# Hot-swap power supply for a rack server

**Who needs it, and why**
- Data-centre technicians change a failed supply while the server runs on a second one. They work from the hot aisle.

**Goals**
- 12 V and 1000 W on 200–240 V mains; at least 600 W at 100 V.
- Bus within 11.4–12.6 V at start-up and during a swap.
- At least 94% efficient at half load.
- Changed with one hand, no tools; at most 20 N of thumb force to unlock.
- The mains cord must be out before the module can come out.
- Status visible from the front.

**Fit** (mm; across from the left, back from the module's front panel, up from the bay floor)
- Bay 68.5 wide, 41 high.
- Key block in the upper left corner: above 35.5, left of 3.8, from 155 back.
- Card-edge socket: tongue 1.6 thick, 8.3 to 61 across, underside 4 up. Mouth 189 back, tongue tip 198 back. Power contacts 18.8 apart.
- Locking window in the right bay wall: 6 to 16 back, 35 to 39 up.
- IEC 60320 C14 inlet, 10 A, for cords with a 21 wide grip.
- At most 36 in front of the panel.

**Loads and surroundings**
- 150 N pull by hand, locked or unlocked; 50 N pull on the cord.
- Supply air up to 35 °C, taken from the server side and blown into the hot aisle, at most 20 K warmer.
- Safety to IEC 62368-1.
- Mass at most 0.9 kg.

**Business**
- 100,000 a year.
- Factory cost at most USD 55, of which case, lock and grip at most USD 4.

**Design reasoning**

Sizes are in millimetres: x from the left, y back from the panel, z up from the underside.

## What the brief fixes in numbers

- Output current is 1000 / 12 = 83.3 A.
- I plan for 93.5% at full load, so the heat is 1000 / 0.935 − 1000 = 70 W. With a 15 K rise the air needed is 70 / (1.2 × 1005 × 15) = 3.9 l/s.
- At half load, 94% allows 500 / 0.94 − 500 = 32 W of loss.
- Full output at 100 V would draw about 10.9 A at 92% efficiency. The inlet allows 10 A, so low-line output is reduced and marked on the label.

## Sharing a 68 mm front

**1. Fan and inlet stand side by side at the handle end.** A fan at the rear would stand across the card tongue. At the front, a 40 fan and an upright inlet flange take 40 + 23.8 = 63.8. With the inlet on its side they take 70.4, more than the bay. Mains enters at the front and 12 V leaves at the rear, while air runs the other way and meets the output stage first.

**2. The fan is 40 × 40 × 28.** Its free flow of 24 CFM is 11.3 l/s, nearly three times the need, which leaves pressure for a packed case. The rear grille has sixteen windows of 13.55 × 6.2, about 1,340 mm², so air enters at 2.9 m/s.

## A 40 mm fan in a 41 mm bay

**3. The case is two folded sheets, cut away above and below the fan.** An extruded tube with 1.2 walls would be 42.4 high round the fan. Even 0.8 sheet on both sides makes 41.6. With floor and top cut away, the highest point is the cover's rim at 40.4; away from the fan the case is 38.7.

**4. The sheet is 0.8 galvanised steel.** Going to 1.2 would add about 130 g and use up the whole mass allowance. The base is floor, left wall and panel; the cover is top, right wall and grille. Three tongues and three screws close them. A step at the rear left clears the key block.

## Making 12 V within the heat allowance

**5. Synchronous rectifiers feed the output.** Diodes dropping 0.45 V at 41.7 A would lose 19 W of the 32 W allowed at half load. Ahead of them are a boost stage, a 450 V capacitor and a resonant half bridge.

**6. The 30 × 40 bulk capacitor lies down.** Only 32 is free above the board.

**7. One extruded heat sink serves the five mains-side power devices.** They lose 7 + 4 + 3 × 3 = 20 W. The sink has about 190 cm²; at an assumed 30 W/m²K it runs 35 K above the air. The rectifiers lose their heat through two soft pads into the floor.

## Carrying 83 A to the card edge

**8. Solid copper helps the board.** The power contacts are 18.8 apart, so a 3 oz run on one face is at most 2 mm²: 42 A/mm². A 2 × 12 busbar carries the return at 83.3 / 24 = 3.5 A/mm². Pairs of soldered links, 22 mm² at the narrowest, carry 3.8 A/mm².

## One spring that locks the module and minds the cord

**9. The lock is one folded stainless leaf.** A pivoted lever needs a pin, a spring and a separate cord guard; the USD 4 limit decides against it. The leaf is riveted inside the right wall, and its catch stands 2.2 out through a window. With all the bay's play on that side, 1.7 still engages.

**10. The leaf is 1 thick and hardened.** Its free strip is 15.2 wide and about 24 long. A push at the cap moves the catch 0.2 mm per newton, so 2.2 takes 11 N. A 1° outward crease adds nearly 4 N of preload: about 15 N to unlock. At the panel stop the push is about 20 N. The stress at the first rivet hole is then 20 × 81 / 1.98 = 820 MPa, which soft sheet steel can't bear.

**11. A leg of the leaf stands beside the plug.** Its inner face is at x = 66.6, exactly the side of a 21 wide grip centred at 56.1. A fitted plug therefore stops the leaf from moving inward.

## Taking 150 N past the fan

**12. The handle spans the fan and ends in two steel ears.** The left ear is the base's own wall. On the right, only a thin plate fits between fan and inlet, so a flat bracket carries that ear, with tenons in floor and cover. Each ear takes 75 N on 3.1 mm² beside its screw: 24 MPa. The lower tenon bears 37.5 N on 0.8 × 0.7: 67 MPa.

## Keeping mains from steel and from 12 V

**13. Film lines the case; distance and sleeving do the rest.** The heat sink is live, so a folded liner lies beside and below the board, and a flat film under the cover. The fan and lamp leads pass the mains side in a reinforced sleeve. Both transformers have reinforced insulation.

## How each piece is made

- **Base, cover:** progressive dies; one thickness, 0.8 bend radius, reliefs at flange ends.
- **Latch leaf:** progressive die while soft, then hardened and tumbled; 1.5 bend radius.
- **Handle bracket, busbar, links:** blanked flat and tumbled; the copper is tinned.
- **Handle** (glass-filled nylon), **thumb cap** (PC-ABS), **lamp ring** (TPU), **fan rivets** (nylon): injection moulded; all but the soft ring have draft.
- **Heat sink:** extruded, sawn, drilled and tapped; one section throughout.
- **Films, labels, pads:** die-cut flat.
- **Boards:** etched and soldered; the main board has 3 oz copper and a bevelled, gold-plated edge.
- **Bought:** fan, inlet, lamp, wound parts, capacitors, semiconductors, connectors, inserts, clinch parts, screws and steel rivets.

## Order of assembly

1. Screw the power devices to the heat sink; solder sink, large parts, busbar and both upright cards to the main board.
2. Press standoffs, earth stud and two rivet bushes into the base. Hook in the bracket and screw on the handle.
3. Slide in the liner, lay the floor pads, slide in the board and drive its five screws.
4. Snap in the inlet, fasten the earth lead, and fit ring and lamp.
5. Lower the fan in and push in its four rivets; tie the lead sleeve to the driver card.
6. Stick the film into the cover and set its rivet bush; rivet its rear corner and the latch leaf; press on the cap.
7. Close the cover, drive three screws, test, and stick on the labels.

## Check against the brief

- **Bay, 68.5 × 41:** met; 68 × 40.4 behind the panel, with only the catch outside, in its window. Ahead of the panel the latch's flared lip stands about 1 outside the case.
- **Key block, socket, window, inlet:** met; the step starts at y = 154, the tongue ends at 198, the catch face is at 6.6, and the inlet is a bought C14 for 10 A.
- **At most 36 in front:** met, 32.
- **Mass 0.9 kg:** 0.78 kg as modelled. The small parts on the boards, such as rectifiers and output capacitors, aren't in the model yet; their mass is to be added up and must stay within the 0.12 kg left.
- **No tools, one hand; status at the front; air toward the hot aisle:** met by the layout.
- **Unlocking at 20 N:** about 15 N calculated; to be tested.
- **Cord out first:** to be tested with real cords. The leg has no nominal gap to a 21 grip, so a wider one rubs on its flared lip.
- **150 N pull:** ears and tenons hold. Even with the whole pull on one side they take 150 / 3.1 = 48 MPa and 75 / 0.56 = 134 MPa, against a tensile strength of at least 270 MPa for DX51D; screws, inserts and rivets are to be tested, also with the module locked.
- **50 N on the cord:** to be tested. The panel strip beside the inlet is only 1.4 wide, the price of fitting fan and inlet side by side. The inlet's clips therefore bear by the panel's fold and above the opening; the panel's stress at these places has to be calculated before release.
- **1000 W, and 600 W at 100 V:** to be tested. I estimate 670 W at 100 V and only 800 W at 120 V, limited by the boost stage's current.
- **11.4–12.6 V:** to be tested; estimated peak 12.4 V at start and dip to 11.9 V in a swap.
- **94% at half load:** to be tested; estimate 96%.
- **35 °C air, 20 K rise:** to be tested. The standby converter's switch is a hot spot, at an estimated 121 °C in 40 °C air, against a cut-out at 135 °C.
- **IEC 62368-1:** to be tested.
- **USD 55 and USD 4:** not costed. The one-piece latch, pressed case and push-in fan rivets serve them.
- **100,000 a year:** the dies and moulds are chosen for it; their capacity is to be confirmed.

design.py (build123d, millimetres) builds the pieces and their assembly, and ends with product, the parts list, where each made piece names the folder of its shop programs. Its other words: bodies: what moves as one, the first standing still; joins: how the copies of a body hold; joints: a tree, each at 0 in the pose drawn; stops: copies that meet at the end of a range; cables: drawn only; order: each copy with the way it comes from, and how far; show: about six seconds of the product at work; part_of: the larger machine; in_place: wound, tied or threaded where it sits; limbs: a latch, tab or flap that bends as part of its piece; yearly: how many are made in a year; spec: the ratings, loads, sizes and flows of such a product; tools: tool points with their payload; tolerances: datums, sizes and fits that matter, by piece. Part 1 of 2:

FILE: design.py
"""Hot-swap server power supply, 12 V, 1000 W. The front panel lies at y = 0, the left wall at x = 0."""
from math import cos, radians, sin, tan

from build123d import *


# Case
WIDTH, LENGTH, HEIGHT = 68, 185, 38.7
SHEET, BEND_R, RELIEF, PLAY = 0.8, 0.8, 1, 0.1
BEND = SHEET + BEND_R
RIGHT, CEILING = WIDTH - SHEET, HEIGHT - SHEET  # inner faces of the cover
KEY_X, KEY_Y, KEY_Z = 4, 154, 34.7  # the step that keys the case to its bay
TONGUES_Y, TONGUE_W, TONGUE_L = (22, 94.5, 173), 8, 3.2
LIP_H, FLANGE_W, FLANGE_Y = 6, 9, 44  # laps of the base inside the cover
GRILLE_X, GRILLE_Z, GRILLE_BAR, GRILLE_N = (6.8, 64.6), (7.8, 36.1), 1.2, 4
TOP_SCREW, SIDE_SCREW = (4.7, 67), (11.3, 32.3)
REAR_SCREW = (179, 20)  # in the left wall
SCREW_HEAD, HEAD_H, SCREW_HOLE = 5.4, 1.2, 4.5
CLINCH_HOLE, CLINCH_D, BUSH_L = 4.2, 4.29, 3.6  # rivet bushes and standoffs as they are set
CORNER_RIVETS, CORNER_RIVET_D = [(180.6, 11.7), (180.6, 29)], 2
FLARE = 0.45  # depth of the countersinks
EDGE_NOTCH_Y, TOP_SLOT = (143, 149), (2.8, 93)  # along the left edge of the cover

# Fan, 40 x 40 x 28 with holes on a square of 32
FAN, FAN_DEPTH, FAN_PITCH, FAN_HOLE, FAN_FLANGE = 40, 28, 32, 3.5, 4.4
FAN_X, FAN_Z, BORE_R, HUB_R, MOTOR_R = 21.5, 20, 19.3, 10.7, 11.6
BAY_X, BAY_Y = 42, SHEET + FAN_DEPTH + 0.4  # floor and top are cut away round the fan
RIVET_HOLE = 4.3  # passes the barbs of the fan rivets
LEADS_Z = (31.8, 30.6, 29.4, 28.2)

# Handle
HANDLE_W, HANDLE_L, HANDLE_T, ARM_W, BAR_W = 43, 32, 5, 5.6, 9
FOOT_W, FOOT_L, FOOT_H, EAR_L, EAR_H, EAR_SCREW_Y = 6.2, 10.6, 11.4, 8.6, 8.6, -4.8
EAR_Z = (FAN_Z - EAR_H / 2, FAN_Z + EAR_H / 2)
BRACKET_L, TENON_Y, NECK_Z, SLOT_PLAY = 16, (8, 14), 23.1, 0.2  # bracket of the right ear

# Inlet, IEC 60320 C14, and lamp
INLET_X, INLET_Z, INLET_FACE, INLET_BODY, INLET_PROUD, INLET_DEPTH = 56.1, 15.2, (23.8, 30.4), (19, 27), 3, 16
INLET_PINS = {"L": (-2, 7), "N": (-2, -7), "E": (2, 0)}
STRIP_ROOT = 3.8  # the strip beside the inlet widens at its fold, to bear the pull of the plug
LAMP_X, LAMP_Z, LAMP_HOLE, RING_BORE, RING_L = 48.4, 34.6, 4.6, 2.8, 2.8

# Latch
LEAF_T, LEAF_R = 1, 1.5
LEAF_BEND = LEAF_T + LEAF_R
LATCH_Z, WEB_X, PLATE_X, NOTCH_X, NOTCH_Z = 37.7, 65.1, 57.6, 53.6, 36.5
CATCH_Y, CATCH_OUT, LEAF_ROOT, LATCH_SWING = (6.6, 14.6), 2.2, 49, 4.7
LEAF_RIVETS, LEAF_RIVET_D, LEAF_Z = [(53.5, 29.3), (63.7, 29.3)], 3.2, 20
PRESET = 1  # degrees that the free leaf is creased outward at its root, so that it presses on the wall
PLUG_T, LEG_Y, LEG_Z, LIP_L, LIP_ANGLE = 21, (-15.5, -4), 19.4, 2.5, 30
LEG_X = INLET_X + PLUG_T / 2 + LEAF_T  # the leg is joggled out to pass the whole grip of a C13 plug
TIP_W, TIP_L, TIP_H, BARB, BARB_Y = 4.5, 4, 5, 0.3, 1.5  # the leaf's end inside the cap
CAP_X, CAP_Y, CAP_Z, CAP_L, CAP_H = 64, -18, LATCH_Z - TIP_H / 2, 13.5, 8.2

# Labels, films and thermal pads
LABEL_X, LABEL_Y, FILM = (8.5, 59.5), (54, 179), 0.1
LINER_T, PAD, PADS = 0.25, (17, 7, 2.8), [(21.4, 150.5), (46.6, 150.5)]
COVER_FILM_X, COVER_FILM_Y, DEVICE_PAD_T = (10, 64), (32, 160), 0.2

# Main board; its card edge follows no public standard
BOARD_X, BOARD_Y, BOARD_Z, BOARD_T = (2.5, 65.5), (31, 183.5), 4, 1.6
EDGE_X, EDGE_Y, BEVEL_L, BEVEL_ANGLE = (8.3, 61), 198, 1.3, 20
DECK = BOARD_Z + BOARD_T
MAINS_PADS, MAINS_HOLE, LUG_T, WASHER_T = [(42.5, 33.5), (62.2, 33.5)], 1.5, 0.8, 0.4
MID_SCREWS = [(7, 112.5), (59, 71.3)]  # halve the span under the heavy parts
BOARD_SCREWS, BOARD_HOLE = [(29.8, 35.3), *MID_SCREWS, (17.5, 178.8), (55.5, 167)], 3.5
EARTH, STUD_HOLE, STUD_L = (48, 25.5), 3, 6

# Heat sink, bulk capacitor, output copper and the two upright cards
SINK_X, SINK_Y, SINK_SPINE, FIN, FIN_GAP, FINS = (3.3, 18.8), (33, 106), 4.5, 1.1, 2.2, 9
HOOD_X, SINK_STEP, SINK_PIN_L = (10.2, 26.3), 1.2, 8
FINS_Z = [n * (FIN + FIN_GAP) + FIN * (n > 5) for n in range(FINS)]  # one wider gap takes the tips of the screws
TAB_HOLE_Z = (FINS_Z[5] + FIN + FINS_Z[6]) / 2
SEAT_X = SINK_X[1] + DEVICE_PAD_T
ROW_X, BRIDGE_T, TAB_T, SPRING_WASHER_T = SEAT_X + 2.9, 3.6, 2.7, 0.8
BULK_D, BULK_L, BULK_NECK, BULK_Z = 30, 40, 2.5, 15.3
BAR_X, BAR_T, BAR_H, BAR_LEGS, BAR_LEG_W = 10.8, 2, 12, (154, 174.5), 12
LINK, SHUNTS_X, LINK_Y, FINGER_LINK_Y = (5.5, 7.5), (31.65, 40.35), 162.8, 185.3
RETURN_X, PLUS_X = 18.8, 37.6  # middles of the two power fingers
DRIVER_X, CONTROL_X, CARD_T, CARD_H, CARD_LIFT = 59, 60.4, 1.2, 26, 0.5
HEADER_REACH, HEADER_Z, PITCH = 3.4, 2.5, 2.54
SOCKETS = {"J2": (27.5, 22.5, 4), "D1": (11, 22.5, 2)}  # fan and lamp, on the control card: place and ways

# Sleeve round the fan's and lamp's leads, tied to the driver card
SLEEVE_BORE, SLEEVE_D, SLEEVE_Y, SLEEVE_Z = 3.5, 4.5, (18, 148), 32
SLEEVE_X = DRIVER_X - SLEEVE_D / 2
TIES_Y, TIE_W, TIE_T, TIE_HOLE = (89.5, 120.5), 1.8, 0.9, 2.4


def row(pitch, count, without=()):
    return [(0, (n - (count - 1) / 2) * pitch) for n in range(count) if n not in without]


STAGGERED = [(0, -PITCH), (1.5 * PITCH, 0), (0, PITCH)]  # the drain lead is cranked forward: 2.9 of creepage between the pads

# Large parts on the main board: x, y, the leads' diameter and their places
MOUNTED = {
    "F1": (47.5, 34.6, 0.8, [(0, 0), (2 * PITCH, 0)]),
    "L1": (50.4, 52, 1.1, [(4, -5), (-4, -5), (4, 5), (-4, 5)]),
    "L2": (31.6, 52, 1.1, [(4, -5), (-4, -5), (4, 5), (-4, 5)]),
    "HS1": (15.8, 61, 1.5, row(48, 2)),
    "D1": (ROW_X, 50.5, 1.1, row(-2 * PITCH, 4)),
    "L3": (41.5, 70.7, 1.3, [(8, 0), (-8, 0)]),
    "Q1": (ROW_X, 67.5, 0.8, STAGGERED),
    "D2": (ROW_X, 78.5, 0.8, row(2 * PITCH, 2)),
    "C6": (42, 81.5, 1.7, [(-5, 0), (5, 0)]),
    "Q2": (ROW_X, 89.5, 0.8, STAGGERED),
    "Q3": (ROW_X, 100.5, 0.8, STAGGERED),
    "L4": (18.5, 118, 1.1, [(-4, -6), (-4, 6), (4, -6), (4, 6)]),
    "T1": (34, 143.5, 1.7, [(-13, -13), (-6, -13), *((x, 13) for x in (-14, -10.5, -3.5, 0, 3.5, 10.5, 14))]),
    "T2": (58.2, 136, 0.7, [(-5.6, -8.5), (-1.6, -8.5), (2.8, -8.5), (5.6, -8.5), (-1.6, 8.5), (5.6, 8.5)]),
    "J3": (DRIVER_X + HEADER_REACH, 105, 0.7, row(PITCH, 14, without=(5, 8))),
    "J4": (CONTROL_X + HEADER_REACH, 165.5, 0.7, row(PITCH, 12)),
}
LEAD_PLAY, TAIL, HEADER_PIN, CARD_L = 0.3, BOARD_T + 1.2, 0.64, {"J3": 38, "J4": 34}
ON_SINK = {"D1": BRIDGE_T, "Q1": TAB_T, "D2": TAB_T, "Q2": TAB_T, "Q3": TAB_T}
# Pairs of copper links under the board, as x, y and turn: centre tap to shunts, and on to the two power fingers
LINKS = [(x, LINK_Y, 0) for x in SHUNTS_X] + [(x + u, FINGER_LINK_Y, 90) for x in (PLUS_X, RETURN_X) for _, u in row(LINK[1] + 1, 2)]

X, Y, Z = Vector(1, 0, 0), Vector(0, 1, 0), Vector(0, 0, 1)
CUT, KEEP = Mode.SUBTRACT, Mode.INTERSECT
ON = (Align.CENTER, Align.CENTER, Align.MIN)


def level(z):
    return Plane.XY.offset(z)


def side(x):
    return Plane.YZ.offset(x)


def front(y):
    return Plane.XZ.offset(-y)


def span(u0, u1, v0, v1, r=0, mode=Mode.ADD):
    """A rectangle by its edges."""
    with Locations(((u0 + u1) / 2, (v0 + v1) / 2)):
        if r:
            RectangleRounded(u1 - u0, v1 - v0, r, mode=mode)
        else:
            Rectangle(u1 - u0, v1 - v0, mode=mode)


def outline(*corners, mode=Mode.ADD):
    """A polygon; a corner's third number is its radius."""
    face = Face(Wire.make_polygon([c[:2] for c in corners]))
    for u, v, r in (c for c in corners if len(c) == 3):
        face = face.fillet_2d(r, [face.vertices().sort_by_distance((u, v, 0))[0]])
    add(face if face.normal_at().Z > 0 else -face, mode=mode)


def holes(d, *places):
    with Locations(*places):
        Circle(d / 2, mode=CUT)


def fold(corner, along, leg, other_leg, r=BEND_R, t=SHEET):
    """A square bend that runs along a sharp outer corner, between two legs."""
    centre = Vector(corner) + (leg + other_leg) * (r + t)
    with BuildPart() as bend:
        with BuildSketch(Plane(centre, -leg, leg.cross(other_leg))):
            Circle(r + t)
            Circle(r, mode=CUT)
            span(0, r + t, 0, r + t, mode=KEEP)
        extrude(amount=along.length, dir=along.normalized())
    return bend.part


def turned(*profile):
    """A body of revolution about z."""
    with BuildPart() as body:
        with BuildSketch(Plane.XZ):
            outline(*profile)
        revolve(axis=Axis.Z)
    return body.part


def seat(point, outward):
    """The place of a fastener whose head looks outward."""
    return Plane(point, z_dir=outward).location


def countersink(d, *seats):
    with Locations(*seats), Locations((0, 0, -FLARE)):
        Cone(d / 2, d / 2 + FLARE, FLARE, align=ON, mode=CUT)


HANDLE_SEATS = [seat((0, EAR_SCREW_Y, FAN_Z), -X), seat((HANDLE_W, EAR_SCREW_Y, FAN_Z), X)]
CASE_SEATS = [seat((*TOP_SCREW, HEIGHT), Z), seat((WIDTH, *SIDE_SCREW), X), seat((0, *REAR_SCREW), -X)]
LEAF_SEATS = [seat((WIDTH, *at), X) for at in LEAF_RIVETS]
CORNER_SEATS = [seat((WIDTH, *at), X) for at in CORNER_RIVETS]
BRACKET_SEAT = seat((EAR_SCREW_Y, FAN_Z, SHEET), Z)
TAB_HOLES = [(MOUNTED[ref][1], TAB_HOLE_Z) for ref in ON_SINK]
FAN_HOLES = [(FAN_X + i * FAN_PITCH / 2, FAN_Z + k * FAN_PITCH / 2) for i in (-1, 1) for k in (-1, 1)]


def guard_windows():
    """Four windows between the hub and its curved spokes."""
    with BuildSketch() as spoke:
        with Locations((-FAN_PITCH / 2, 0.5)):
            Circle(10.7)
            Circle(9.5, mode=CUT)
        span(-FAN_PITCH / 2, 0, 0, FAN / 2, mode=KEEP)
        span(-FAN / 2, -FAN_PITCH / 2, 10, 11.2)
    with BuildSketch() as windows:
        Circle(BORE_R)
        span(-FAN / 2, FAN / 2, -18.8, 18.8, mode=KEEP)
        span(-10, 10, -18.8, 18.8, 0.4)
        span(-FAN_X, 20.9, -10, 10, 0.4)
        Circle(HUB_R, mode=CUT)
        with PolarLocations(0, 4):
            add(spoke.sketch, mode=CUT)
    return Pos(FAN_X, FAN_Z) * windows.sketch


def tenon_notch():
    """Takes a tenon of the handle bracket"""
    span(BAY_X - 1, HANDLE_W + SLOT_PLAY, TENON_Y[0] - SLOT_PLAY, TENON_Y[1] + SLOT_PLAY, mode=CUT)


def make_base():
    edge = RIGHT - PLAY
    inlet = (INLET_X - INLET_BODY[0] / 2 - PLAY, INLET_X + INLET_BODY[0] / 2 + PLAY)
    inlet_top = INLET_Z + INLET_BODY[1] / 2 + PLAY
    tab_z, lip_y, guard_x = 31, 12, 40.6
    with BuildPart() as base:
        with BuildSketch():  # floor
            outline((BEND, 2.6), (2.8, 2.6), (2.8, BAY_Y, 0.4), (BAY_X, BAY_Y, 3), (BAY_X, BEND), (WIDTH, BEND), (edge, 2.4),
                    (edge, lip_y - RELIEF), (edge - 2, lip_y - RELIEF), (edge - 2, lip_y), (edge - BEND, lip_y),
                    (edge - BEND, LENGTH), (BEND, LENGTH))
            holes(CLINCH_HOLE, *BOARD_SCREWS)
            holes(STUD_HOLE, EARTH)
            tenon_notch()
        extrude(amount=SHEET)
        with BuildSketch(side(0)):  # left wall with its handle ear
            outline((0, BEND), (LENGTH, BEND), (LENGTH, KEY_Z - BEND), (KEY_Y - RELIEF, KEY_Z - BEND),
                    (KEY_Y - RELIEF, CEILING - BEND), (FLANGE_Y - RELIEF, CEILING - BEND),
                    (FLANGE_Y - RELIEF, CEILING), (0, CEILING, 0.5))
            span(-EAR_L, 2, *EAR_Z, 1)
            holes(SCREW_HOLE, (EAR_SCREW_Y, FAN_Z), REAR_SCREW)
        extrude(amount=SHEET)
        add(fold((0, 2.6, 0), Y * (LENGTH - 2.6), X, Z))
        with BuildSketch(level(CEILING)):  # flange under the cover
            span(BEND, FLANGE_W, FLANGE_Y, KEY_Y - RELIEF)
            holes(CLINCH_HOLE, TOP_SCREW)
            x, y = MID_SCREWS[0]
            span(x - 3.7, FLANGE_W + 3, y - 4, y + 4, 2, mode=CUT)  # room for the screwdriver
        extrude(amount=-SHEET)
        add(fold((0, FLANGE_Y, CEILING), Y * (KEY_Y - RELIEF - FLANGE_Y), X, -Z))
        with BuildSketch(level(KEY_Z)):  # ledge of the keying step
            span(BEND, KEY_X + SHEET, KEY_Y, LENGTH)
        extrude(amount=-SHEET)
        add(fold((0, KEY_Y, KEY_Z), Y * (LENGTH - KEY_Y), X, -Z))
        with BuildSketch(side(edge)):  # lip with slots for the cover's tongues
            span(lip_y, LENGTH, BEND, LIP_H)
        extrude(amount=-SHEET)
        add(fold((edge, lip_y, 0), Y * (LENGTH - lip_y), -X, Z))
        with BuildSketch(side(edge)):
            for y in TONGUES_Y:
                span(y - TONGUE_W / 2 - 0.3, y + TONGUE_W / 2 + 0.3, 0, 2.2)
        extrude(amount=-BEND, mode=CUT)
        with BuildSketch(front(SHEET)):  # front panel
            outline((1.1, 0, 1.5), (guard_x, 0, 1), (guard_x, 2), (BAY_X, 2), (BAY_X, BEND),
                    (WIDTH, BEND), (WIDTH, STRIP_ROOT - 1), (edge, STRIP_ROOT),
                    (edge, tab_z - RELIEF), (RIGHT - BEND, tab_z - RELIEF), (RIGHT - BEND, NOTCH_Z),
                    (NOTCH_X, NOTCH_Z, 0.4), (NOTCH_X, CEILING, 0.5), (guard_x, CEILING, 0.4), (guard_x, FAN, 1.5),
                    (2.4, FAN, 1.5), (2.4, CEILING), (1.1, CEILING))
            add(guard_windows(), mode=CUT)
            span(BAY_X, HANDLE_W + SLOT_PLAY, EAR_Z[0] - RELIEF, NECK_Z + SLOT_PLAY, mode=CUT)
            for z in (EAR_Z[0] - RELIEF, EAR_Z[1] + 0.5):
                span(BAY_X, HANDLE_W + BEND_R, z, z + RELIEF, mode=CUT)
            span(*inlet, 0, inlet_top, mode=CUT)
            holes(RIVET_HOLE, *FAN_HOLES)
            holes(LAMP_HOLE, (LAMP_X, LAMP_Z))
        extrude(amount=SHEET)
        for x0, x1 in ((BAY_X, inlet[0]), (inlet[1], WIDTH)):
            add(fold((x0, 0, 0), X * (x1 - x0), Y, Z))
        with BuildSketch(side(RIGHT)):  # tab for the side screw
            outline((BEND, tab_z), (5, tab_z, 0.5), (5, 27.5, 1), (16.2, 27.5, 1), (16.2, NOTCH_Z, 1), (BEND, NOTCH_Z))
            holes(CLINCH_HOLE, SIDE_SCREW)
        extrude(amount=-SHEET)
        add(fold((RIGHT, 0, tab_z), Z * (NOTCH_Z - tab_z), -X, Y))
        countersink(SCREW_HOLE, HANDLE_SEATS[0], CASE_SEATS[2])
    return base.part


def make_cover():
    back, sill, foot = LENGTH - BEND, LIP_H + 0.4, SHEET + BEND
    rim, tab_x, tab_z = (2.6, 40.4), RIGHT - 0.02, (7.5, 33.2)
    window = (CATCH_Y[0] - 1.4, CATCH_Y[1] + 1.2)
    pitch = [(b - a + GRILLE_BAR) / GRILLE_N for a, b in (GRILLE_X, GRILLE_Z)]
    with BuildPart() as cover:
        with BuildSketch(level(CEILING)):  # top; the label lies on it without a recess
            outline((BAY_X, 0), (WIDTH - BEND, 0), (WIDTH - BEND, back), (KEY_X + BEND, back),
                    (KEY_X + BEND, KEY_Y), (0, KEY_Y, 0.5), (0, BAY_Y + BEND), (BAY_X, BAY_Y + BEND))
            holes(SCREW_HOLE, TOP_SCREW)
            span(-1, 1.2, *EDGE_NOTCH_Y, 0.4, mode=CUT)
            with Locations(TOP_SLOT):
                outline((0, -6), (1, -6), (1, -2), (2.2, -2), (2.2, 2), (0, 2), mode=CUT)
            tenon_notch()
        extrude(amount=SHEET)
        with BuildSketch(front(BAY_Y)):  # rim behind the fan
            span(*rim, CEILING + BEND, FAN + 0.4)
        extrude(amount=-SHEET)
        add(fold((rim[0], BAY_Y, CEILING), X * (rim[1] - rim[0]), Y, Z))
        with BuildSketch(side(RIGHT)):  # right wall
            span(0, LENGTH, 0.2, HEIGHT - BEND)
            span(*window, NOTCH_Z, HEIGHT, mode=CUT)
            outline((-1, 0), (3.2, 0), (SHEET + SLOT_PLAY, STRIP_ROOT + SLOT_PLAY), (-1, STRIP_ROOT + SLOT_PLAY), mode=CUT)
            for y in TONGUES_Y:
                span(y - TONGUE_W / 2 - RELIEF, y + TONGUE_W / 2 + RELIEF, 0, foot, mode=CUT)
            holes(SCREW_HOLE, SIDE_SCREW)
            holes(LEAF_RIVET_D + PLAY, *LEAF_RIVETS)
            holes(CORNER_RIVET_D + PLAY, *CORNER_RIVETS)
        extrude(amount=SHEET)
        for y0, y1 in ((0, window[0]), (window[1], back)):
            add(fold((WIDTH, y0, HEIGHT), Y * (y1 - y0), -X, -Z))
        for y in TONGUES_Y:
            add(fold((WIDTH, y - TONGUE_W / 2, SHEET), Y * TONGUE_W, -X, Z))
            with BuildSketch(level(SHEET)):
                outline((WIDTH - BEND, y - TONGUE_W / 2), (WIDTH - BEND, y + TONGUE_W / 2),
                        (WIDTH - TONGUE_L, y + TONGUE_W / 2, 1), (WIDTH - TONGUE_L, y - TONGUE_W / 2, 1))
            extrude(amount=SHEET)
        with BuildSketch(side(KEY_X)):  # wall of the keying step
            span(KEY_Y + RELIEF, back - RELIEF, KEY_Z + PLAY, HEIGHT - BEND)
        extrude(amount=SHEET)
        add(fold((KEY_X, KEY_Y + RELIEF, HEIGHT), Y * (back - KEY_Y - 2 * RELIEF), X, -Z))
        with BuildSketch(front(LENGTH)):  # rear grille
            outline((SHEET + BEND, sill), (tab_x - BEND, sill), (tab_x - BEND, HEIGHT - BEND),
                    (KEY_X + BEND, HEIGHT - BEND), (KEY_X + BEND, KEY_Z - 1), (SHEET + BEND, KEY_Z - 1))
            with Locations((sum(GRILLE_X) / 2, sum(GRILLE_Z) / 2)), GridLocations(*pitch, GRILLE_N, GRILLE_N):
                RectangleRounded(pitch[0] - GRILLE_BAR, pitch[1] - GRILLE_BAR, 0.4, mode=CUT)
        extrude(amount=SHEET)
        add(fold((KEY_X + BEND, LENGTH, HEIGHT), X * (tab_x - KEY_X - 2 * BEND), -Y, -Z))
        with BuildSketch(side(tab_x)):  # the grille's tab, riveted to the wall
            outline((back, tab_z[0]), (back, tab_z[1]), (back - 7, tab_z[1], 1), (back - 7, tab_z[0], 1))
            holes(CORNER_RIVET_D + PLAY, *CORNER_RIVETS)
        extrude(amount=-SHEET)
        add(fold((tab_x, LENGTH, tab_z[0]), Z * (tab_z[1] - tab_z[0]), -X, -Y))
        y, z = REAR_SCREW
        with BuildSketch(side(SHEET)):  # its tab for the rear screw
            outline((back, z - 6), (back, z + 6), (y - 5, z + 6, 1), (y - 5, z - 6, 1))
            holes(CLINCH_HOLE, REAR_SCREW)
        extrude(amount=SHEET)
        add(fold((SHEET, LENGTH, z - 6), Z * 12, X, -Y))
        countersink(SCREW_HOLE, *CASE_SEATS[:2])
        countersink(LEAF_RIVET_D + PLAY, *LEAF_SEATS)
        countersink(CORNER_RIVET_D + PLAY, *CORNER_SEATS)
    return cover.part

def make_handle_bracket():
    """The right ear. Its tenons lead the pull into floor and cover, and its slot steadies the panel"""
    nose, low, high = SHEET + SLOT_PLAY, SHEET + PLAY, CEILING - SLOT_PLAY
    with BuildPart() as bracket:
        with BuildSketch():
            span(nose, BRACKET_L, low, high, 1)
            span(*TENON_Y, PLAY, HEIGHT + SLOT_PLAY)
            outline((nose, EAR_Z[0]), (nose, NECK_Z), (-SLOT_PLAY, NECK_Z), (-SLOT_PLAY, EAR_Z[1]),
                    (-EAR_L, EAR_Z[1], 1), (-EAR_L, EAR_Z[0], 1))
            span(-2, 6.5, LEADS_Z[-1] - 1.4, LEADS_Z[0] + 1.4, 1.5, mode=CUT)
            holes(SCREW_HOLE, (EAR_SCREW_Y, FAN_Z))
        extrude(amount=SHEET)
        countersink(SCREW_HOLE, BRACKET_SEAT)
    return bracket.part


def make_latch_leaf():
    tip, top, root = CAP_Y - TIP_L, LATCH_Z - LEAF_BEND, LEAF_RIVETS[1][0] + 6.5
    tip_x, shoulder, web_end, arm_x = WEB_X - TIP_W, CAP_Y + PLAY, -1.4, 59.8
    knee = (17.5, 27)  # where the leaf leaves the plate
    web_z, step, slant = top - 1.1, LEG_X - WEB_X, tan(radians(45 / 2))
    outer, inner = web_z - LEAF_R * slant, web_z - LEAF_BEND * slant
    leg_top = inner - step - LEAF_R * slant
    with BuildPart() as leaf:
        with BuildSketch(level(LATCH_Z)):  # plate with the catch and the cap's barb
            outline((WEB_X - LEAF_BEND, tip), (WEB_X - LEAF_BEND, web_end + 1.2, 0.5), (66.4, web_end + 1.2, 0.5),
                    (66.4, CATCH_Y[0], 0.4), (WIDTH + CATCH_OUT, CATCH_Y[0], 0.4), (WIDTH + CATCH_OUT, CATCH_Y[0] + 1.4, 1),
                    (RIGHT, CATCH_Y[1]), (RIGHT - LEAF_BEND, knee[0] - 1.5), (RIGHT - LEAF_BEND, knee[1]), (61, knee[1], 1),
                    (PLATE_X, 16, 2), (PLATE_X, web_end, 1), (arm_x, -6, 4), (arm_x, shoulder), (tip_x, shoulder),
                    (tip_x, CAP_Y - BARB_Y), (tip_x - BARB, CAP_Y - BARB_Y), (tip_x, CAP_Y - 2 * BARB_Y), (tip_x, tip))
        extrude(amount=-LEAF_T)
        with BuildSketch(side(RIGHT)):  # spring leaf
            outline((knee[0], top), (root, top, 1), (root, LEAF_Z, 1), (knee[1] - 1.5, LEAF_Z, 3), (knee[0], 30, 1))
            holes(LEAF_RIVET_D + PLAY, *LEAF_RIVETS)
        extrude(amount=-LEAF_T)
        add(fold((RIGHT, knee[0], LATCH_Z), Y * (knee[1] - knee[0]), -X, -Z, LEAF_R, LEAF_T))
        with BuildSketch(side(WEB_X)):  # web
            outline((tip, top), (web_end, top), (web_end, web_z, 0.5), (shoulder + 1, web_z, 0.5),
                    (shoulder + 1, LATCH_Z - TIP_H, 0.5), (tip, LATCH_Z - TIP_H, 0.5))
        extrude(amount=-LEAF_T)
        add(fold((WEB_X, tip, LATCH_Z), Y * (web_end - tip), -X, -Z, LEAF_R, LEAF_T))
        with BuildSketch(front(LEG_Y[1])):  # joggle
            outline((WEB_X, top), (WEB_X, outer, LEAF_R), (LEG_X, outer - step, LEAF_BEND), (LEG_X, leg_top - 1),
                    (LEG_X - LEAF_T, leg_top - 1), (LEG_X - LEAF_T, inner - step, LEAF_R),
                    (WEB_X - LEAF_T, inner, LEAF_BEND), (WEB_X - LEAF_T, top))
        extrude(amount=LEG_Y[1] - LEG_Y[0])
        with BuildSketch(side(LEG_X)):  # the leg that a fitted plug blocks
            outline((LEG_Y[0], leg_top), (LEG_Y[1], leg_top), (LEG_Y[1], LEG_Z, 1), (LEG_Y[0], LEG_Z))
        extrude(amount=-LEAF_T)
        with BuildSketch(front(LEG_Y[0])) as lip:  # flared lip that leads the plug past the leg
            span(LEG_X - LEAF_T, LEG_X, LEG_Z, leg_top - 1.5)
        flare = Axis((LEG_X + LEAF_R, LEG_Y[0], 0), Z)
        revolve(axis=flare, revolution_arc=LIP_ANGLE)
        extrude(lip.sketch.rotate(flare, LIP_ANGLE), LIP_L)
    return leaf.part


def make_thumb_cap():
    """The origin lies in its mouth, on the parting plane."""
    web, face = WEB_X - CAP_X, 0.5
    with BuildPart() as drafted:
        with BuildSketch(side(0)):
            span(-CAP_L - 1, 0, -CAP_H / 2, CAP_H / 2)
        extrude(amount=5, both=True, taper=1)
    with BuildPart() as cap:
        with BuildSketch():
            outline((-4.5, 0), (-4.5, -5.2, 1), (-2.7, -8.5, 2), (-2.7, -CAP_L), (face, -CAP_L),
                    (face, -6, 1), (2.2, -4.4, 1), (2.2, 0))
        extrude(amount=CAP_H, both=True)
        add(drafted.part, mode=KEEP)
        fillet(cap.faces().sort_by(Axis.Y)[0].edges(), 0.4)
        with BuildSketch(front(0)):  # only its top is wide, over the leaf's plate
            outline((-5, 1), (-2.7, -2), (-2.7, -CAP_H), (-5, -CAP_H))
        extrude(amount=CAP_L, mode=CUT)
        with BuildSketch(level(CAP_H / 2 - 0.2)):  # raised arrow: the way to press
            outline((0, -1), (-2.8, -3), (0, -5))
        extrude(amount=0.6)
        with BuildSketch(side(face)):  # grip dimples
            with Locations((-9.7, 0)), GridLocations(1.35, 1.35, 5, 5):
                Circle(0.45)
        extrude(amount=0.4, both=True, mode=CUT)
        with BuildSketch(front(-TIP_L - PLAY)):  # socket
            outline((web, -TIP_H / 2), (web, TIP_H / 2), (web - TIP_W, TIP_H / 2), (web - TIP_W, TIP_H / 2 - LEAF_T - PLAY),
                    (web - LEAF_T - PLAY, -TIP_H / 2))
        extrude(amount=-TIP_L - PLAY, taper=-0.6, mode=CUT)
        with BuildSketch(side(web - TIP_W)):  # window for the barb
            span(-2 * BARB_Y - PLAY, 0.15 - BARB_Y, TIP_H / 2 - LEAF_T - 0.3, TIP_H / 2)
        extrude(amount=-2, mode=CUT)
    return cap.part


def insert_hole():
    """Through the handle's right foot: room for the screw's cone, the insert and the screw's tip."""
    hole = turned((0, 0), (2, 0), (2, -4.7), (1.6, -4.7), (1.6, -FOOT_W), (0, -FOOT_W))
    return seat((HANDLE_W / 2 - SHEET, EAR_SCREW_Y, 0), X) * hole


def make_handle():
    """About the fan's axis, at the panel."""
    out, inner, bar = HANDLE_W / 2, HANDLE_W / 2 - ARM_W, BAR_W - HANDLE_L
    rim, deep = 1.3, 1.6
    with BuildPart() as foot:
        with BuildSketch():
            span(out - FOOT_W, out, -FOOT_L, -SLOT_PLAY)
        extrude(amount=FOOT_H / 2, taper=1)
        with BuildSketch(front(0)):
            outline((out - FOOT_W, 3.2), (out - 2.6, FOOT_H / 2), (out - FOOT_W, FOOT_H / 2))
        extrude(amount=FOOT_L, mode=CUT)
    with BuildPart() as handle:
        with BuildSketch():
            outline((0, -HANDLE_L), (out - 2.8, -HANDLE_L), (out, 2.8 - HANDLE_L), (out, -SLOT_PLAY), (inner, -SLOT_PLAY),
                    (inner, bar + 2), (inner - 2, bar), (0, bar))
            mirror(about=Plane.YZ)
        extrude(amount=HANDLE_T / 2, taper=1)
        add([foot.part, foot.part.mirror(Plane.YZ)])
        with BuildSketch(level(HANDLE_T / 2)):  # pockets between the ribs
            outline((inner + rim, -FOOT_L - rim), (out - rim, -FOOT_L - rim), (out - rim, bar - 3.6), (inner + rim, bar + 0.6))
            outline((9, bar - rim), (inner + 1, bar - rim), (out - 1.7, 3 - HANDLE_L),
                    (out - 3.4, rim - HANDLE_L), (9, rim - HANDLE_L))
            with Locations((4.2, bar - BAR_W / 2)), GridLocations(0, 2.5, 1, 3):
                Rectangle(7.2, 1.4)
            mirror(about=Plane.YZ)
        extrude(amount=deep, dir=-Z, mode=CUT)
        mirror(about=Plane.XY)
        for hand in (-1, 1):  # the ears lie in seats, so that the handle can't turn
            with BuildSketch(side(hand * out)):
                span(-EAR_L - PLAY, 2, -EAR_H / 2 - PLAY, EAR_H / 2 + PLAY, 1)
            extrude(amount=SHEET, both=True, mode=CUT)
        add([insert_hole(), insert_hole().mirror(Plane.YZ)], mode=CUT)
    return handle.part


def make_fan_rivet():
    grip = SHEET + FAN_FLANGE
    shank, neck = (FAN_HOLE - PLAY) / 2, (RIVET_HOLE - PLAY) / 2
    with BuildPart() as rivet:
        add(turned((0, 1.1), (3.5, 1, 0.3), (3.5, 0.03), (neck, 0), (neck, PLAY - SHEET), (shank, PLAY - SHEET),
                   (shank, -grip), (neck, -grip - 0.25), (1.3, -grip - 2), (0, -grip - 2.05)))
        with BuildSketch(level(-SHEET)):  # the sloped barbs stand out only the way that the legs give
            Circle(3)
            SlotOverall(RIVET_HOLE, FAN_HOLE - PLAY / 2, mode=CUT)
        extrude(amount=-grip - 2, mode=CUT)
        with BuildSketch(Plane.XZ):  # slit between the two barbed legs
            span(-0.7, 0.7, -grip - 4, -0.2, 0.6)
        extrude(amount=3, both=True, taper=-1, mode=CUT)
    return rivet.part


def make_lamp_ring():
    """A soft grommet: its bead snaps behind the panel, and its bore grips the lamp."""
    barrel, bore, back = LAMP_HOLE / 2, RING_BORE / 2, -SHEET - 0.05
    return turned((bore, 0.6), (2.75, 0.55, 0.2), (2.75, 0), (barrel, 0), (barrel, back), (barrel + 0.3, back),
                  (barrel, -RING_L), (bore, -RING_L))


def make_rating_label():
    with BuildPart() as label:
        with BuildSketch():
            span(*LABEL_X, *LABEL_Y, 1.5)
        extrude(amount=FILM)
    return label.part


def make_hub_label():
    with BuildPart() as label:
        Cylinder(HUB_R - 0.7, FILM, align=ON)
    return label.part


def make_liner():
    """Film between the board and the case. Its right fold is unbroken, and sweeps over the cover's tongue"""
    left, right, y0, y1 = SHEET + PLAY, RIGHT - SHEET - 2 * PLAY, BOARD_Y[0] - 1, 162
    tight, wide = 1 + LINER_T, 4 + LINER_T
    high, under_leaf, leaf_end = 30, LEAF_Z - 1, LEAF_RIVETS[1][0] + 8
    with BuildPart() as liner:
        with BuildSketch(level(SHEET)):
            span(left + tight, right - wide, y0, y1)
            holes(CLINCH_HOLE + 0.6, *BOARD_SCREWS[:3])
            with Locations(*PADS):
                RectangleRounded(PAD[0] + 2, PAD[1] + 2, 1, mode=CUT)
        extrude(amount=LINER_T)
        with BuildSketch(side(left)):
            span(y0, y1, SHEET + tight, high)
        extrude(amount=LINER_T)
        with BuildSketch(side(right)):
            outline((y0, SHEET + wide), (y1, SHEET + wide), (y1, high), (leaf_end, high), (leaf_end, under_leaf, 1), (y0, under_leaf))
        extrude(amount=-LINER_T)
        add(fold((left, y0, SHEET), Y * (y1 - y0), X, Z, tight - LINER_T, LINER_T))
        add(fold((right, y0, SHEET), Y * (y1 - y0), -X, Z, wide - LINER_T, LINER_T))
    return liner.part


def make_cover_film():
    """Insulation under the cover, over the sink, the chokes and the capacitor's can"""
    with BuildPart() as film:
        with BuildSketch():
            span(*COVER_FILM_X, *COVER_FILM_Y, 2)
        extrude(amount=LINER_T)
    return film.part


def make_device_pad():
    """Leads the heat of the five power devices into the sink"""
    with BuildPart() as pad:
        with BuildSketch():
            span(SINK_Y[0] + 6, SINK_Y[1], 4, TAB_HOLE_Z + 4, 1)
            holes(3.3, *TAB_HOLES)
        extrude(amount=DEVICE_PAD_T)
    return pad.part


def make_thermal_pad():
    """Leads the rectifiers' heat into the floor"""
    with BuildPart() as pad:
        with BuildSketch():
            RectangleRounded(*PAD[:2], 1)
        extrude(amount=PAD[2])
    return pad.part


def make_main_board():
    (x0, x1), (y0, y1) = BOARD_X, BOARD_Y
    with BuildPart() as board:
        with BuildSketch():
            outline((x0, y0, 1), (x1, y0, 1), (x1, y1, 1), (EDGE_X[1], y1, 1), (EDGE_X[1], EDGE_Y, 1),
                    (EDGE_X[0], EDGE_Y, 1), (EDGE_X[0], y1, 1), (x0, y1, 1))
            holes(BOARD_HOLE, *BOARD_SCREWS)
            holes(MAINS_HOLE, *MAINS_PADS)
            for x, y, lead, pins in MOUNTED.values():
                holes(lead + LEAD_PLAY, *((x + u, y + v) for u, v in pins))
            with Locations(*((BAR_X, y) for y in BAR_LEGS)):
                SlotCenterToCenter(BAR_LEG_W, BAR_T + LEAD_PLAY, 90, mode=CUT)
        extrude(amount=BOARD_T)
        with BuildSketch(side(0)):  # the board house bevels both faces of the card edge
            for z, way in ((0, 1), (BOARD_T, -1)):
                outline((EDGE_Y - BEVEL_L, z), (EDGE_Y, z), (EDGE_Y, z + way * BEVEL_L * tan(radians(BEVEL_ANGLE))))
        extrude(amount=WIDTH, mode=CUT)
    return board.part


def header_pads(ref):
    return [(CARD_L[ref] / 2 + v, HEADER_Z) for _, v in MOUNTED[ref][3]]


def socket_pads(ref):
    u, v, ways = SOCKETS[ref]
    return [(u + along, v) for _, along in row(2, ways)]


def tie_holes():
    return [(y - MOUNTED["J3"][1] + CARD_L["J3"] / 2, SLEEVE_Z - (SLEEVE_D + TIE_T) / 2 - DECK - CARD_LIFT) for y in TIES_Y]


def card(ref, hole, places):
    with BuildPart() as board:
        with BuildSketch():
            span(0, CARD_L[ref], 0, CARD_H, 1)
            holes(MOUNTED[ref][2] + LEAD_PLAY, *header_pads(ref))
            holes(hole, *places)
        extrude(amount=CARD_T)
    return board.part


def make_driver_card():
    """Controllers of the boost stage and the half bridge, on the mains side"""
    return card("J3", TIE_HOLE, tie_holes())


def make_control_card():
    """Regulation, management and identity memory, on the output side"""
    return card("J4", 0.8, [at for ref in SOCKETS for at in socket_pads(ref)])


def sink_section():
    """Fins toward the wall, and two more as a hood over the devices. The foot steps back from the devices' pads."""
    *low, wide, top = FINS_Z
    with BuildSketch() as section:
        span(SINK_X[1] - SINK_SPINE, SINK_X[1], 0, top)
        for z in low:
            span(*SINK_X, z, z + FIN)
        span(SINK_X[0], HOOD_X[1], wide, wide + FIN)
        span(*HOOD_X, top, top + FIN)
        span(SINK_X[1] - SINK_STEP, SINK_X[1], 0, 2.5, mode=CUT)
        fillet(section.vertices(), 0.5)
    return section.sketch


def sink_pins():
    x, y, _, pins = MOUNTED["HS1"]
    return [(x + u, y + v) for u, v in pins]


def make_heat_sink():
    """190 cm2 for 20 W, in a clear lane from grille to fan. It is live: it lies on the minus of the 400 V bus"""
    with BuildPart() as sink:
        with BuildSketch(front(SINK_Y[1])):
            add(sink_section())
        extrude(amount=SINK_Y[1] - SINK_Y[0])
        with Locations(side(SINK_X[1])), Locations(*TAB_HOLES):
            Hole(1.5, SINK_SPINE + 1.5)
        with Locations(*sink_pins()):
            Hole(MOUNTED["HS1"][2] / 2, SINK_PIN_L - TAIL + 0.5)
    return sink.part


def make_busbar():
    """Carries the return current from the card edge to the rectifiers"""
    with BuildPart() as bar:
        with BuildSketch():
            span(BAR_LEGS[0] - BAR_LEG_W / 2 - 2, BAR_LEGS[1] + BAR_LEG_W / 2 + 2, 0, BAR_H, 1)
            for y in BAR_LEGS:
                span(y - BAR_LEG_W / 2, y + BAR_LEG_W / 2, -TAIL, 2, 1)
        extrude(amount=BAR_T)
    return bar.part


def make_bus_link():
    """Reflowed on to the output copper, two side by side for the 83 A"""
    with BuildPart() as link:
        with BuildSketch():
            RectangleRounded(*LINK, 1)
        extrude(amount=BAR_T)
    return link.part


# Bought parts

def vane(r0, r1, z0, z1, twist, sweep):
    """A twisted blade between two radii."""
    with BuildPart() as blade:
        for share in (0, 0.5, 1):
            with BuildSketch(level(z0 + share * (z1 - z0)).rotated((0, 0, share * twist))):
                outline((r0, -0.5), (r1, sweep - 0.5), (r1, sweep + 0.5), (r0, 0.5))
        loft()
    return blade.part


def make_fan_frame():
    """The outlet face lies at z = 0, the body below."""
    with BuildPart() as frame:
        with BuildSketch():
            RectangleRounded(FAN, FAN, (FAN - FAN_PITCH) / 2)
            holes(FAN_HOLE, *GridLocations(FAN_PITCH, FAN_PITCH, 2, 2).local_locations)
            Circle(BORE_R, mode=CUT)
        extrude(amount=-FAN_DEPTH)
        with BuildSketch(level(-FAN_FLANGE)):  # pockets between the flanges
            Rectangle(FAN_PITCH, FAN)
            with GridLocations(FAN_PITCH, FAN_PITCH, 2, 2):
                Circle(2.4)
            Circle(FAN / 2 + 0.2, mode=CUT)
            Rectangle(13, FAN, mode=CUT)
        extrude(amount=2 * FAN_FLANGE - FAN_DEPTH, mode=CUT)
        add(turned((0, -0.5), (MOTOR_R, -0.5, 0.5), (MOTOR_R, -8), (4, -8), (4, -22), (1.55, -22), (1.55, -8), (0, -8)))
        guide = vane(MOTOR_R - 0.5, BORE_R - 0.1, -8, -3, 18, -4)
        with PolarLocations(0, 7, 8):
            add(guide)
        with BuildSketch():  # notch for the leads
            span(MOTOR_R + 2, FAN / 2, LEADS_Z[-1] - FAN_Z - 0.8, LEADS_Z[0] - FAN_Z + 0.8)
        extrude(amount=-2.4, mode=CUT)
    return frame.part


def make_fan_rotor():
    with BuildPart() as rotor:
        add(turned((0, -8.05), (1.5, -8.05), (1.5, -22.1), (10, -22.1), (10, -8.6), (MOTOR_R, -8.6), (MOTOR_R, -27, 2), (0, -27)))
        blade = vane(MOTOR_R - 0.6, BORE_R - 0.9, -24.5, -9.5, -60, 3)
        with PolarLocations(0, 5):
            add(blade)
    return rotor.part


def make_inlet():
    """IEC 60320 C14: recess 24.25 x 16.3. The back of the flange lies at z = 0."""
    w, h = 16.3 / 2, 24.25 / 2
    with BuildPart() as inlet:
        with BuildSketch():
            RectangleRounded(*INLET_FACE, 1.2)
        extrude(amount=INLET_PROUD)
        fillet(inlet.edges().group_by(Axis.Z)[-1], 0.4)
        with BuildSketch():
            span(-INLET_BODY[0] / 2, INLET_BODY[0] / 2, SHEET + PLAY - INLET_Z, INLET_BODY[1] / 2, 1)
        extrude(amount=-INLET_DEPTH)
        # four clips: two by the panel's fold and two on top, so that none pulls on the narrow strip
        for planes, size in (([front(-11.8)], INLET_BODY[0]), ([side(-6), side(6)], INLET_BODY[1])):
            with BuildSketch(*planes):
                outline((size / 2, -SHEET - 0.05), (size / 2 + 0.6, -SHEET - 0.05), (size / 2, -5))
                mirror(about=Plane.YZ)
            extrude(amount=1.5, both=True)
        with BuildSketch(level(INLET_PROUD)):
            outline((-w, -h, 2), (w - 4.8, -h, 1), (w, 4.8 - h, 1), (w, h - 4.8, 1), (w - 4.8, h, 1), (-w, h, 2))
        extrude(amount=-17, mode=CUT)
        with BuildSketch():
            with Locations(*INLET_PINS.values()):
                Rectangle(4, 2)
        extrude(amount=-INLET_DEPTH, mode=CUT)
    return inlet.part


def make_inlet_pin(back):
    """Blade 2 x 4 with its solder tab; its tip stands back from the inlet's face."""
    with BuildPart() as pin:
        with BuildSketch(level(-INLET_DEPTH)):
            Rectangle(4, 2)
        extrude(amount=INLET_DEPTH + INLET_PROUD - back)
        chamfer(pin.edges().group_by(Axis.Z)[-1], 0.5)
        with BuildSketch(level(-INLET_DEPTH)):
            Rectangle(4, 0.8)
        extrude(amount=-5)
    return pin.part


def make_lamp():
    with BuildPart() as lamp:
        add(turned((0, 0), (1.9, 0), (1.9, 1), (1.5, 1), (1.5, 5.2, 1.45), (0, 5.2)))
        with Locations((0, 0, -4)), GridLocations(2.54, 0, 2, 1):
            Box(0.5, 0.5, 4, align=ON)
    return lamp.part


def crossed(body, top):
    """A screw with its cross recess."""
    with BuildPart() as screw:
        add(body)
        for plane in (Plane.XZ, Plane.YZ):
            with BuildSketch(plane):
                outline((-1.5, top), (-0.4, top - 1.6), (0.4, top - 1.6), (1.5, top))
            extrude(amount=0.3, both=True, mode=CUT)
    return screw.part


def make_flat_screw(length):
    """Countersunk screw of 3 with an undercut head."""
    return crossed(turned((0, 0), (SCREW_HEAD / 2, 0), (1.5, -HEAD_H), (1.5, 0.3 - length), (1.2, -length), (0, -length)), 0)


def make_rivet_bush():
    """The far face of its sheet lies at z = 0; the flared spigot leaves room for the screw's cone."""
    r = CLINCH_D / 2
    return turned((1.5, -0.6), (2.05, -0.05), (r, -0.05), (r, -SHEET), (2.75, -SHEET), (2.75, -BUSH_L), (1.5, -BUSH_L))


def make_rivet(d, grip):
    """Semi-tubular rivet as set: the head inside, the tail flared into the countersink."""
    r = d / 2
    mouth = r + PLAY / 2 + FLARE
    return turned((0, -1.2), (r - 0.35, -1.2), (r - 0.35, -0.5), (mouth - 0.25, 0), (mouth, 0), (r, r - mouth), (r, -grip),
                  (0.9 * d, -grip), (0.9 * d, -grip - 0.6), (0, -grip - 0.6))


def make_pan_screw(length):
    """ISO 7045, M3"""
    return crossed(turned((0, 2.4), (2.8, 2.4, 1.4), (2.8, 0), (1.5, 0), (1.5, 0.35 - length), (1.15, -length), (0, -length)), 2.4)


def make_nut():
    """ISO 4032, M3"""
    with BuildPart() as nut:
        with BuildSketch():
            RegularPolygon(5.5 / 2, 6, major_radius=False)
            Circle(1.5, mode=CUT)
        extrude(amount=2.4)
    return nut.part


def ring(bore, d, height):
    return turned((bore / 2, 0), (d / 2, 0), (d / 2, height), (bore / 2, height))


def make_earth_stud():
    """Its ribbed head is clinched flush into the floor."""
    r = STUD_HOLE / 2 + 0.045
    return turned((0, 0), (r, 0), (r, SHEET), (1.5, SHEET), (1.5, STUD_L - 0.3), (1.2, STUD_L), (0, STUD_L))

def make_cable_tie():
    """About the sleeve's axis: through the card, round the sleeve and over the card's edge."""
    r = SLEEVE_D / 2
    with BuildPart() as tie:
        with BuildSketch():
            for half, mode in ((r + TIE_T, Mode.ADD), (r, CUT)):
                outline((half + CARD_T, -half), (half + CARD_T, half, half - PLAY), (-half, half, half - PLAY),
                        (-half, -half, half - PLAY), mode=mode)
            span(r + CARD_T, r + CARD_T + 3, -r - 2, 1 - r, 0.4)
        extrude(amount=TIE_W / 2, both=True)
    return tie.part


def make_earth_lug():
    """Lies low on the floor: however it is turned, it passes 3 under the neutral tab."""
    with BuildPart() as lug:
        add(ring(3.2, 6, LUG_T))
        with BuildSketch():
            span(2, 9, -1.5, 1.5)
        extrude(amount=LUG_T)
        with BuildSketch(side(4.5)), Locations((0, 1.8)):
            Circle(1.6)
        extrude(amount=4.5)
    return lug.part


def leads(ref, top=1):
    """A part's leads, from below the board up into its body."""
    _, _, d, pins = MOUNTED[ref]
    with Locations(*((u, v, -TAIL) for u, v in pins)):
        Cylinder(d / 2, TAIL + top, align=ON)


def make_toroid(ref, d, width, facing):
    """A wound ring that stands on an insulating base."""
    with BuildPart() as choke:
        with BuildSketch(facing(0)), Locations((0, d / 2 + 1)):
            Circle(d / 2)
            Circle(d / 6, mode=CUT)
        extrude(amount=width / 2, both=True)
        fillet(choke.edges().filter_by(GeomType.CIRCLE), d / 8)
        with BuildSketch(facing(0)):
            span(-0.4 * d, 0.4 * d, 0, 2)
        extrude(amount=width / 2, both=True)
        leads(ref)
    return choke.part


def make_ferrite(ref, width, length, height):
    """A taped coil on its bobbin, in a pair of ferrite cores."""
    long, short = max(width, length), min(width, length)
    with BuildPart() as part:
        with BuildSketch(front(0) if width > length else side(0)):
            span(-long / 2, long / 2, 2, height)
            span(-0.38 * long, 0.38 * long, 0.2 * height, 0.86 * height, mode=CUT)
        extrude(amount=0.36 * short, both=True)
        Cylinder(0.46 * short, 0.84 * height, align=ON)
        Box(width, length, 2, align=ON)
        leads(ref)
    return part.part


def make_fuse():
    """A sleeved cartridge that stands on one lead; the other comes down beside it."""
    with BuildPart() as fuse:
        Cylinder(3, 23, align=ON)
        leads("F1", 25)
        with BuildSketch(side(0)), Locations((0, 24.5)):
            Circle(0.35)
        extrude(amount=2 * PITCH)
    return fuse.part


def make_bulk_capacitor():
    """Lies lengthwise on angled terminals; its vent looks rearward, with over 3 free at the can's greatest length."""
    _, _, d, pins = MOUNTED["C6"]
    can = turned((0, 0), (BULK_D / 2, 0, 1), (BULK_D / 2, BULK_L, 1), (0, BULK_L))
    with BuildPart() as capacitor:
        add(seat((0, BULK_NECK, BULK_Z), Y) * can)
        with BuildSketch(front(BULK_NECK)), Locations(*((u, BULK_Z) for u, _ in pins)):
            Circle(d / 2 - PLAY)
        extrude(amount=BULK_NECK)
        leads("C6", BULK_Z + d / 2)
    return capacitor.part


def make_capacitor_bed():
    """Adhesive that fixes the can to the board."""
    with BuildPart() as bed:
        with BuildSketch(front(BULK_NECK + BULK_L / 2)):
            span(-7, 7, 0, 3)
            holes(BULK_D, (0, BULK_Z))
        extrude(amount=BULK_L / 2 - 4, both=True)
    return bed.part


def make_power_device(ref, width, drop, thickness):
    """An insulated package whose back lies on the heat sink."""
    _, _, d, pins = MOUNTED[ref]
    foot = TAB_HOLE_Z - drop
    knee = foot - 2.5
    with BuildPart() as device:
        with BuildSketch(side(SEAT_X - ROW_X)):
            span(-width / 2, width / 2, foot, TAB_HOLE_Z + 3.4)
            holes(3.3, (0, TAB_HOLE_Z))
        extrude(amount=ON_SINK[ref])
        if ref == "D1":  # a cut corner marks the bridge's plus
            chamfer(device.edges().group_by(Axis.Z)[-1].sort_by(Axis.Y)[-1], 3)
        with BuildSketch(side(SEAT_X - ROW_X)):
            span(-width / 2, width / 2, foot, TAB_HOLE_Z - 3.4)
        extrude(amount=thickness)
        for u, v in pins:
            with BuildLine():
                if u:
                    FilletPolyline((0, v, foot), (0, v, knee), (u, v, knee), (u, v, -TAIL), radius=d)
                else:
                    Line((0, v, foot), (0, v, -TAIL))
            with BuildSketch(level(foot)), Locations((0, v)):
                Circle(d / 2)
            sweep()
    return device.part


def make_header(ref):
    """The strip of a right-angle pin header between the main board and a card."""
    pins, z = MOUNTED[ref][3], CARD_LIFT + HEADER_Z
    with BuildPart() as strip:
        with BuildSketch(side(CARD_T - HEADER_REACH)):
            span(pins[0][1] - PITCH / 2, pins[-1][1] + PITCH / 2, z - PITCH / 2, z + PITCH / 2)
            with Locations(*((v, z) for _, v in pins)):
                Rectangle(HEADER_PIN, HEADER_PIN, mode=CUT)
        extrude(amount=1.5)
    return strip.part


def make_header_pin():
    z, half = CARD_LIFT + HEADER_Z, HEADER_PIN / 2
    with BuildPart() as pin:
        with BuildSketch(Plane.XZ):
            span(-HEADER_REACH - 0.8, half, z - half, z + half)
            span(-half, half, -TAIL, z)
        extrude(amount=half, both=True)
    return pin.part


def make_socket(ref):
    """Wire-to-board connector of 2 mm pitch with its plug, on the card's back."""
    u, v, ways = SOCKETS[ref]
    with BuildPart() as socket:
        with BuildSketch():
            span(u - ways - 1, u + ways + 1, v - 2.2, v + 2.2)
        extrude(amount=-6)
        with Locations(*socket_pads(ref)):
            Cylinder(0.25, CARD_T + 1, align=ON)
    return socket.part


def on_board(ref):
    return Pos(*MOUNTED[ref][:2], DECK)


def wire(d, colour, *points):
    return {"d": d, "finish": f"{colour} plastic", "through": [["case", point] for point in points]}


def copies(name, count):
    return [f"{name}-{n + 1}" for n in range(count)]


def put(way, *names, travel=40):
    return {"put": names, "from": way, "travel": travel}


if __name__ == "__main__":
    fan = front(SHEET).location * Pos(FAN_X, FAN_Z)
    panel = front(0).location
    inlet = panel * Pos(INLET_X, INLET_Z)
    cards = {ref: on_board(ref) * side(-HEADER_REACH).location * Pos(-length / 2, CARD_LIFT) for ref, length in CARD_L.items()}
    bridge, *tabs = [seat((SEAT_X + t, MOUNTED[ref][1], DECK + TAB_HOLE_Z), X) for ref, t in ON_SINK.items()]
    fan_rivet, handle_screw, case_screw, bush = make_fan_rivet(), make_flat_screw(6), make_flat_screw(5), make_rivet_bush()
    leaf_rivet, corner_rivet = make_rivet(LEAF_RIVET_D, SHEET + LEAF_T), make_rivet(CORNER_RIVET_D, 2 * SHEET)
    pin, link, tie = make_inlet_pin(5), make_bus_link(), make_cable_tie()
    short_screw, long_screw, standoff = make_pan_screw(5), make_pan_screw(8), ring(3, CLINCH_D, BOARD_Z)
    spring_washer, insert = ring(3.1, 6.2, SPRING_WASHER_T), ring(3, 4, -4)
    sink_pin = Cylinder(MOUNTED["HS1"][2] / 2 + 0.04, SINK_PIN_L, align=ON)
    header_pin, filter_choke, mosfet = make_header_pin(), make_toroid("L1", 20, 12, side), make_power_device("Q1", 10.2, 12.6, 4.7)
    assembly = Compound(children=[
        Location() * make_base(),  # Base-1
        Location() * make_cover(),  # Cover-1
        Location() * make_latch_leaf(),  # Latch leaf-1
        Pos(CAP_X, CAP_Y, CAP_Z) * make_thumb_cap(),  # Thumb cap-1
        Pos(FAN_X, 0, FAN_Z) * make_handle(),  # Handle-1
        side(HANDLE_W - SHEET).location * make_handle_bracket(),  # Handle bracket-1
        fan * make_fan_frame(),  # Fan frame-1
        fan * make_fan_rotor(),  # Fan rotor-1
        *[panel * Pos(*at) * fan_rivet for at in FAN_HOLES],  # Fan rivet
        inlet * make_inlet(),  # Inlet-1
        *[inlet * Pos(*INLET_PINS[pole]) * pin for pole in "LN"],  # Inlet pin
        inlet * Pos(*INLET_PINS["E"]) * make_inlet_pin(2),  # Inlet earth pin-1
        panel * Pos(LAMP_X, LAMP_Z) * make_lamp_ring(),  # Lamp ring-1
        panel * Pos(LAMP_X, LAMP_Z, -RING_L - 1) * make_lamp(),  # Status lamp-1
        Pos(0, 0, HEIGHT) * make_rating_label(),  # Rating label-1
        panel * Pos(FAN_X, FAN_Z) * make_hub_label(),  # Hub label-1
        Location() * make_liner(),  # Liner-1
        Pos(0, 0, CEILING - LINER_T) * make_cover_film(),  # Cover film-1
        seat((SLEEVE_X, SLEEVE_Y[0], SLEEVE_Z), Y) * ring(SLEEVE_BORE, SLEEVE_D, SLEEVE_Y[1] - SLEEVE_Y[0]),  # Lead sleeve-1
        *[front(y).location * Pos(SLEEVE_X, SLEEVE_Z) * tie for y in TIES_Y],  # Cable tie
        *[Pos(*at, SHEET) * make_thermal_pad() for at in PADS],  # Thermal pad
        Pos(0, 0, BOARD_Z) * make_main_board(),  # Main board-1
        cards["J3"] * make_driver_card(),  # Driver card-1
        cards["J4"] * make_control_card(),  # Control card-1
        on_board("J3") * make_header("J3"),  # Driver header-1
        on_board("J4") * make_header("J4"),  # Control header-1
        *[on_board(ref) * Pos(*at) * header_pin for ref in CARD_L for at in MOUNTED[ref][3]],  # Header pin
        cards["J4"] * make_socket("J2"),  # Fan connector-1
        cards["J4"] * make_socket("D1"),  # Lamp connector-1
        Pos(0, 0, DECK) * make_heat_sink(),  # Heat sink-1
        *[Pos(*at, DECK - TAIL) * sink_pin for at in sink_pins()],  # Sink pin
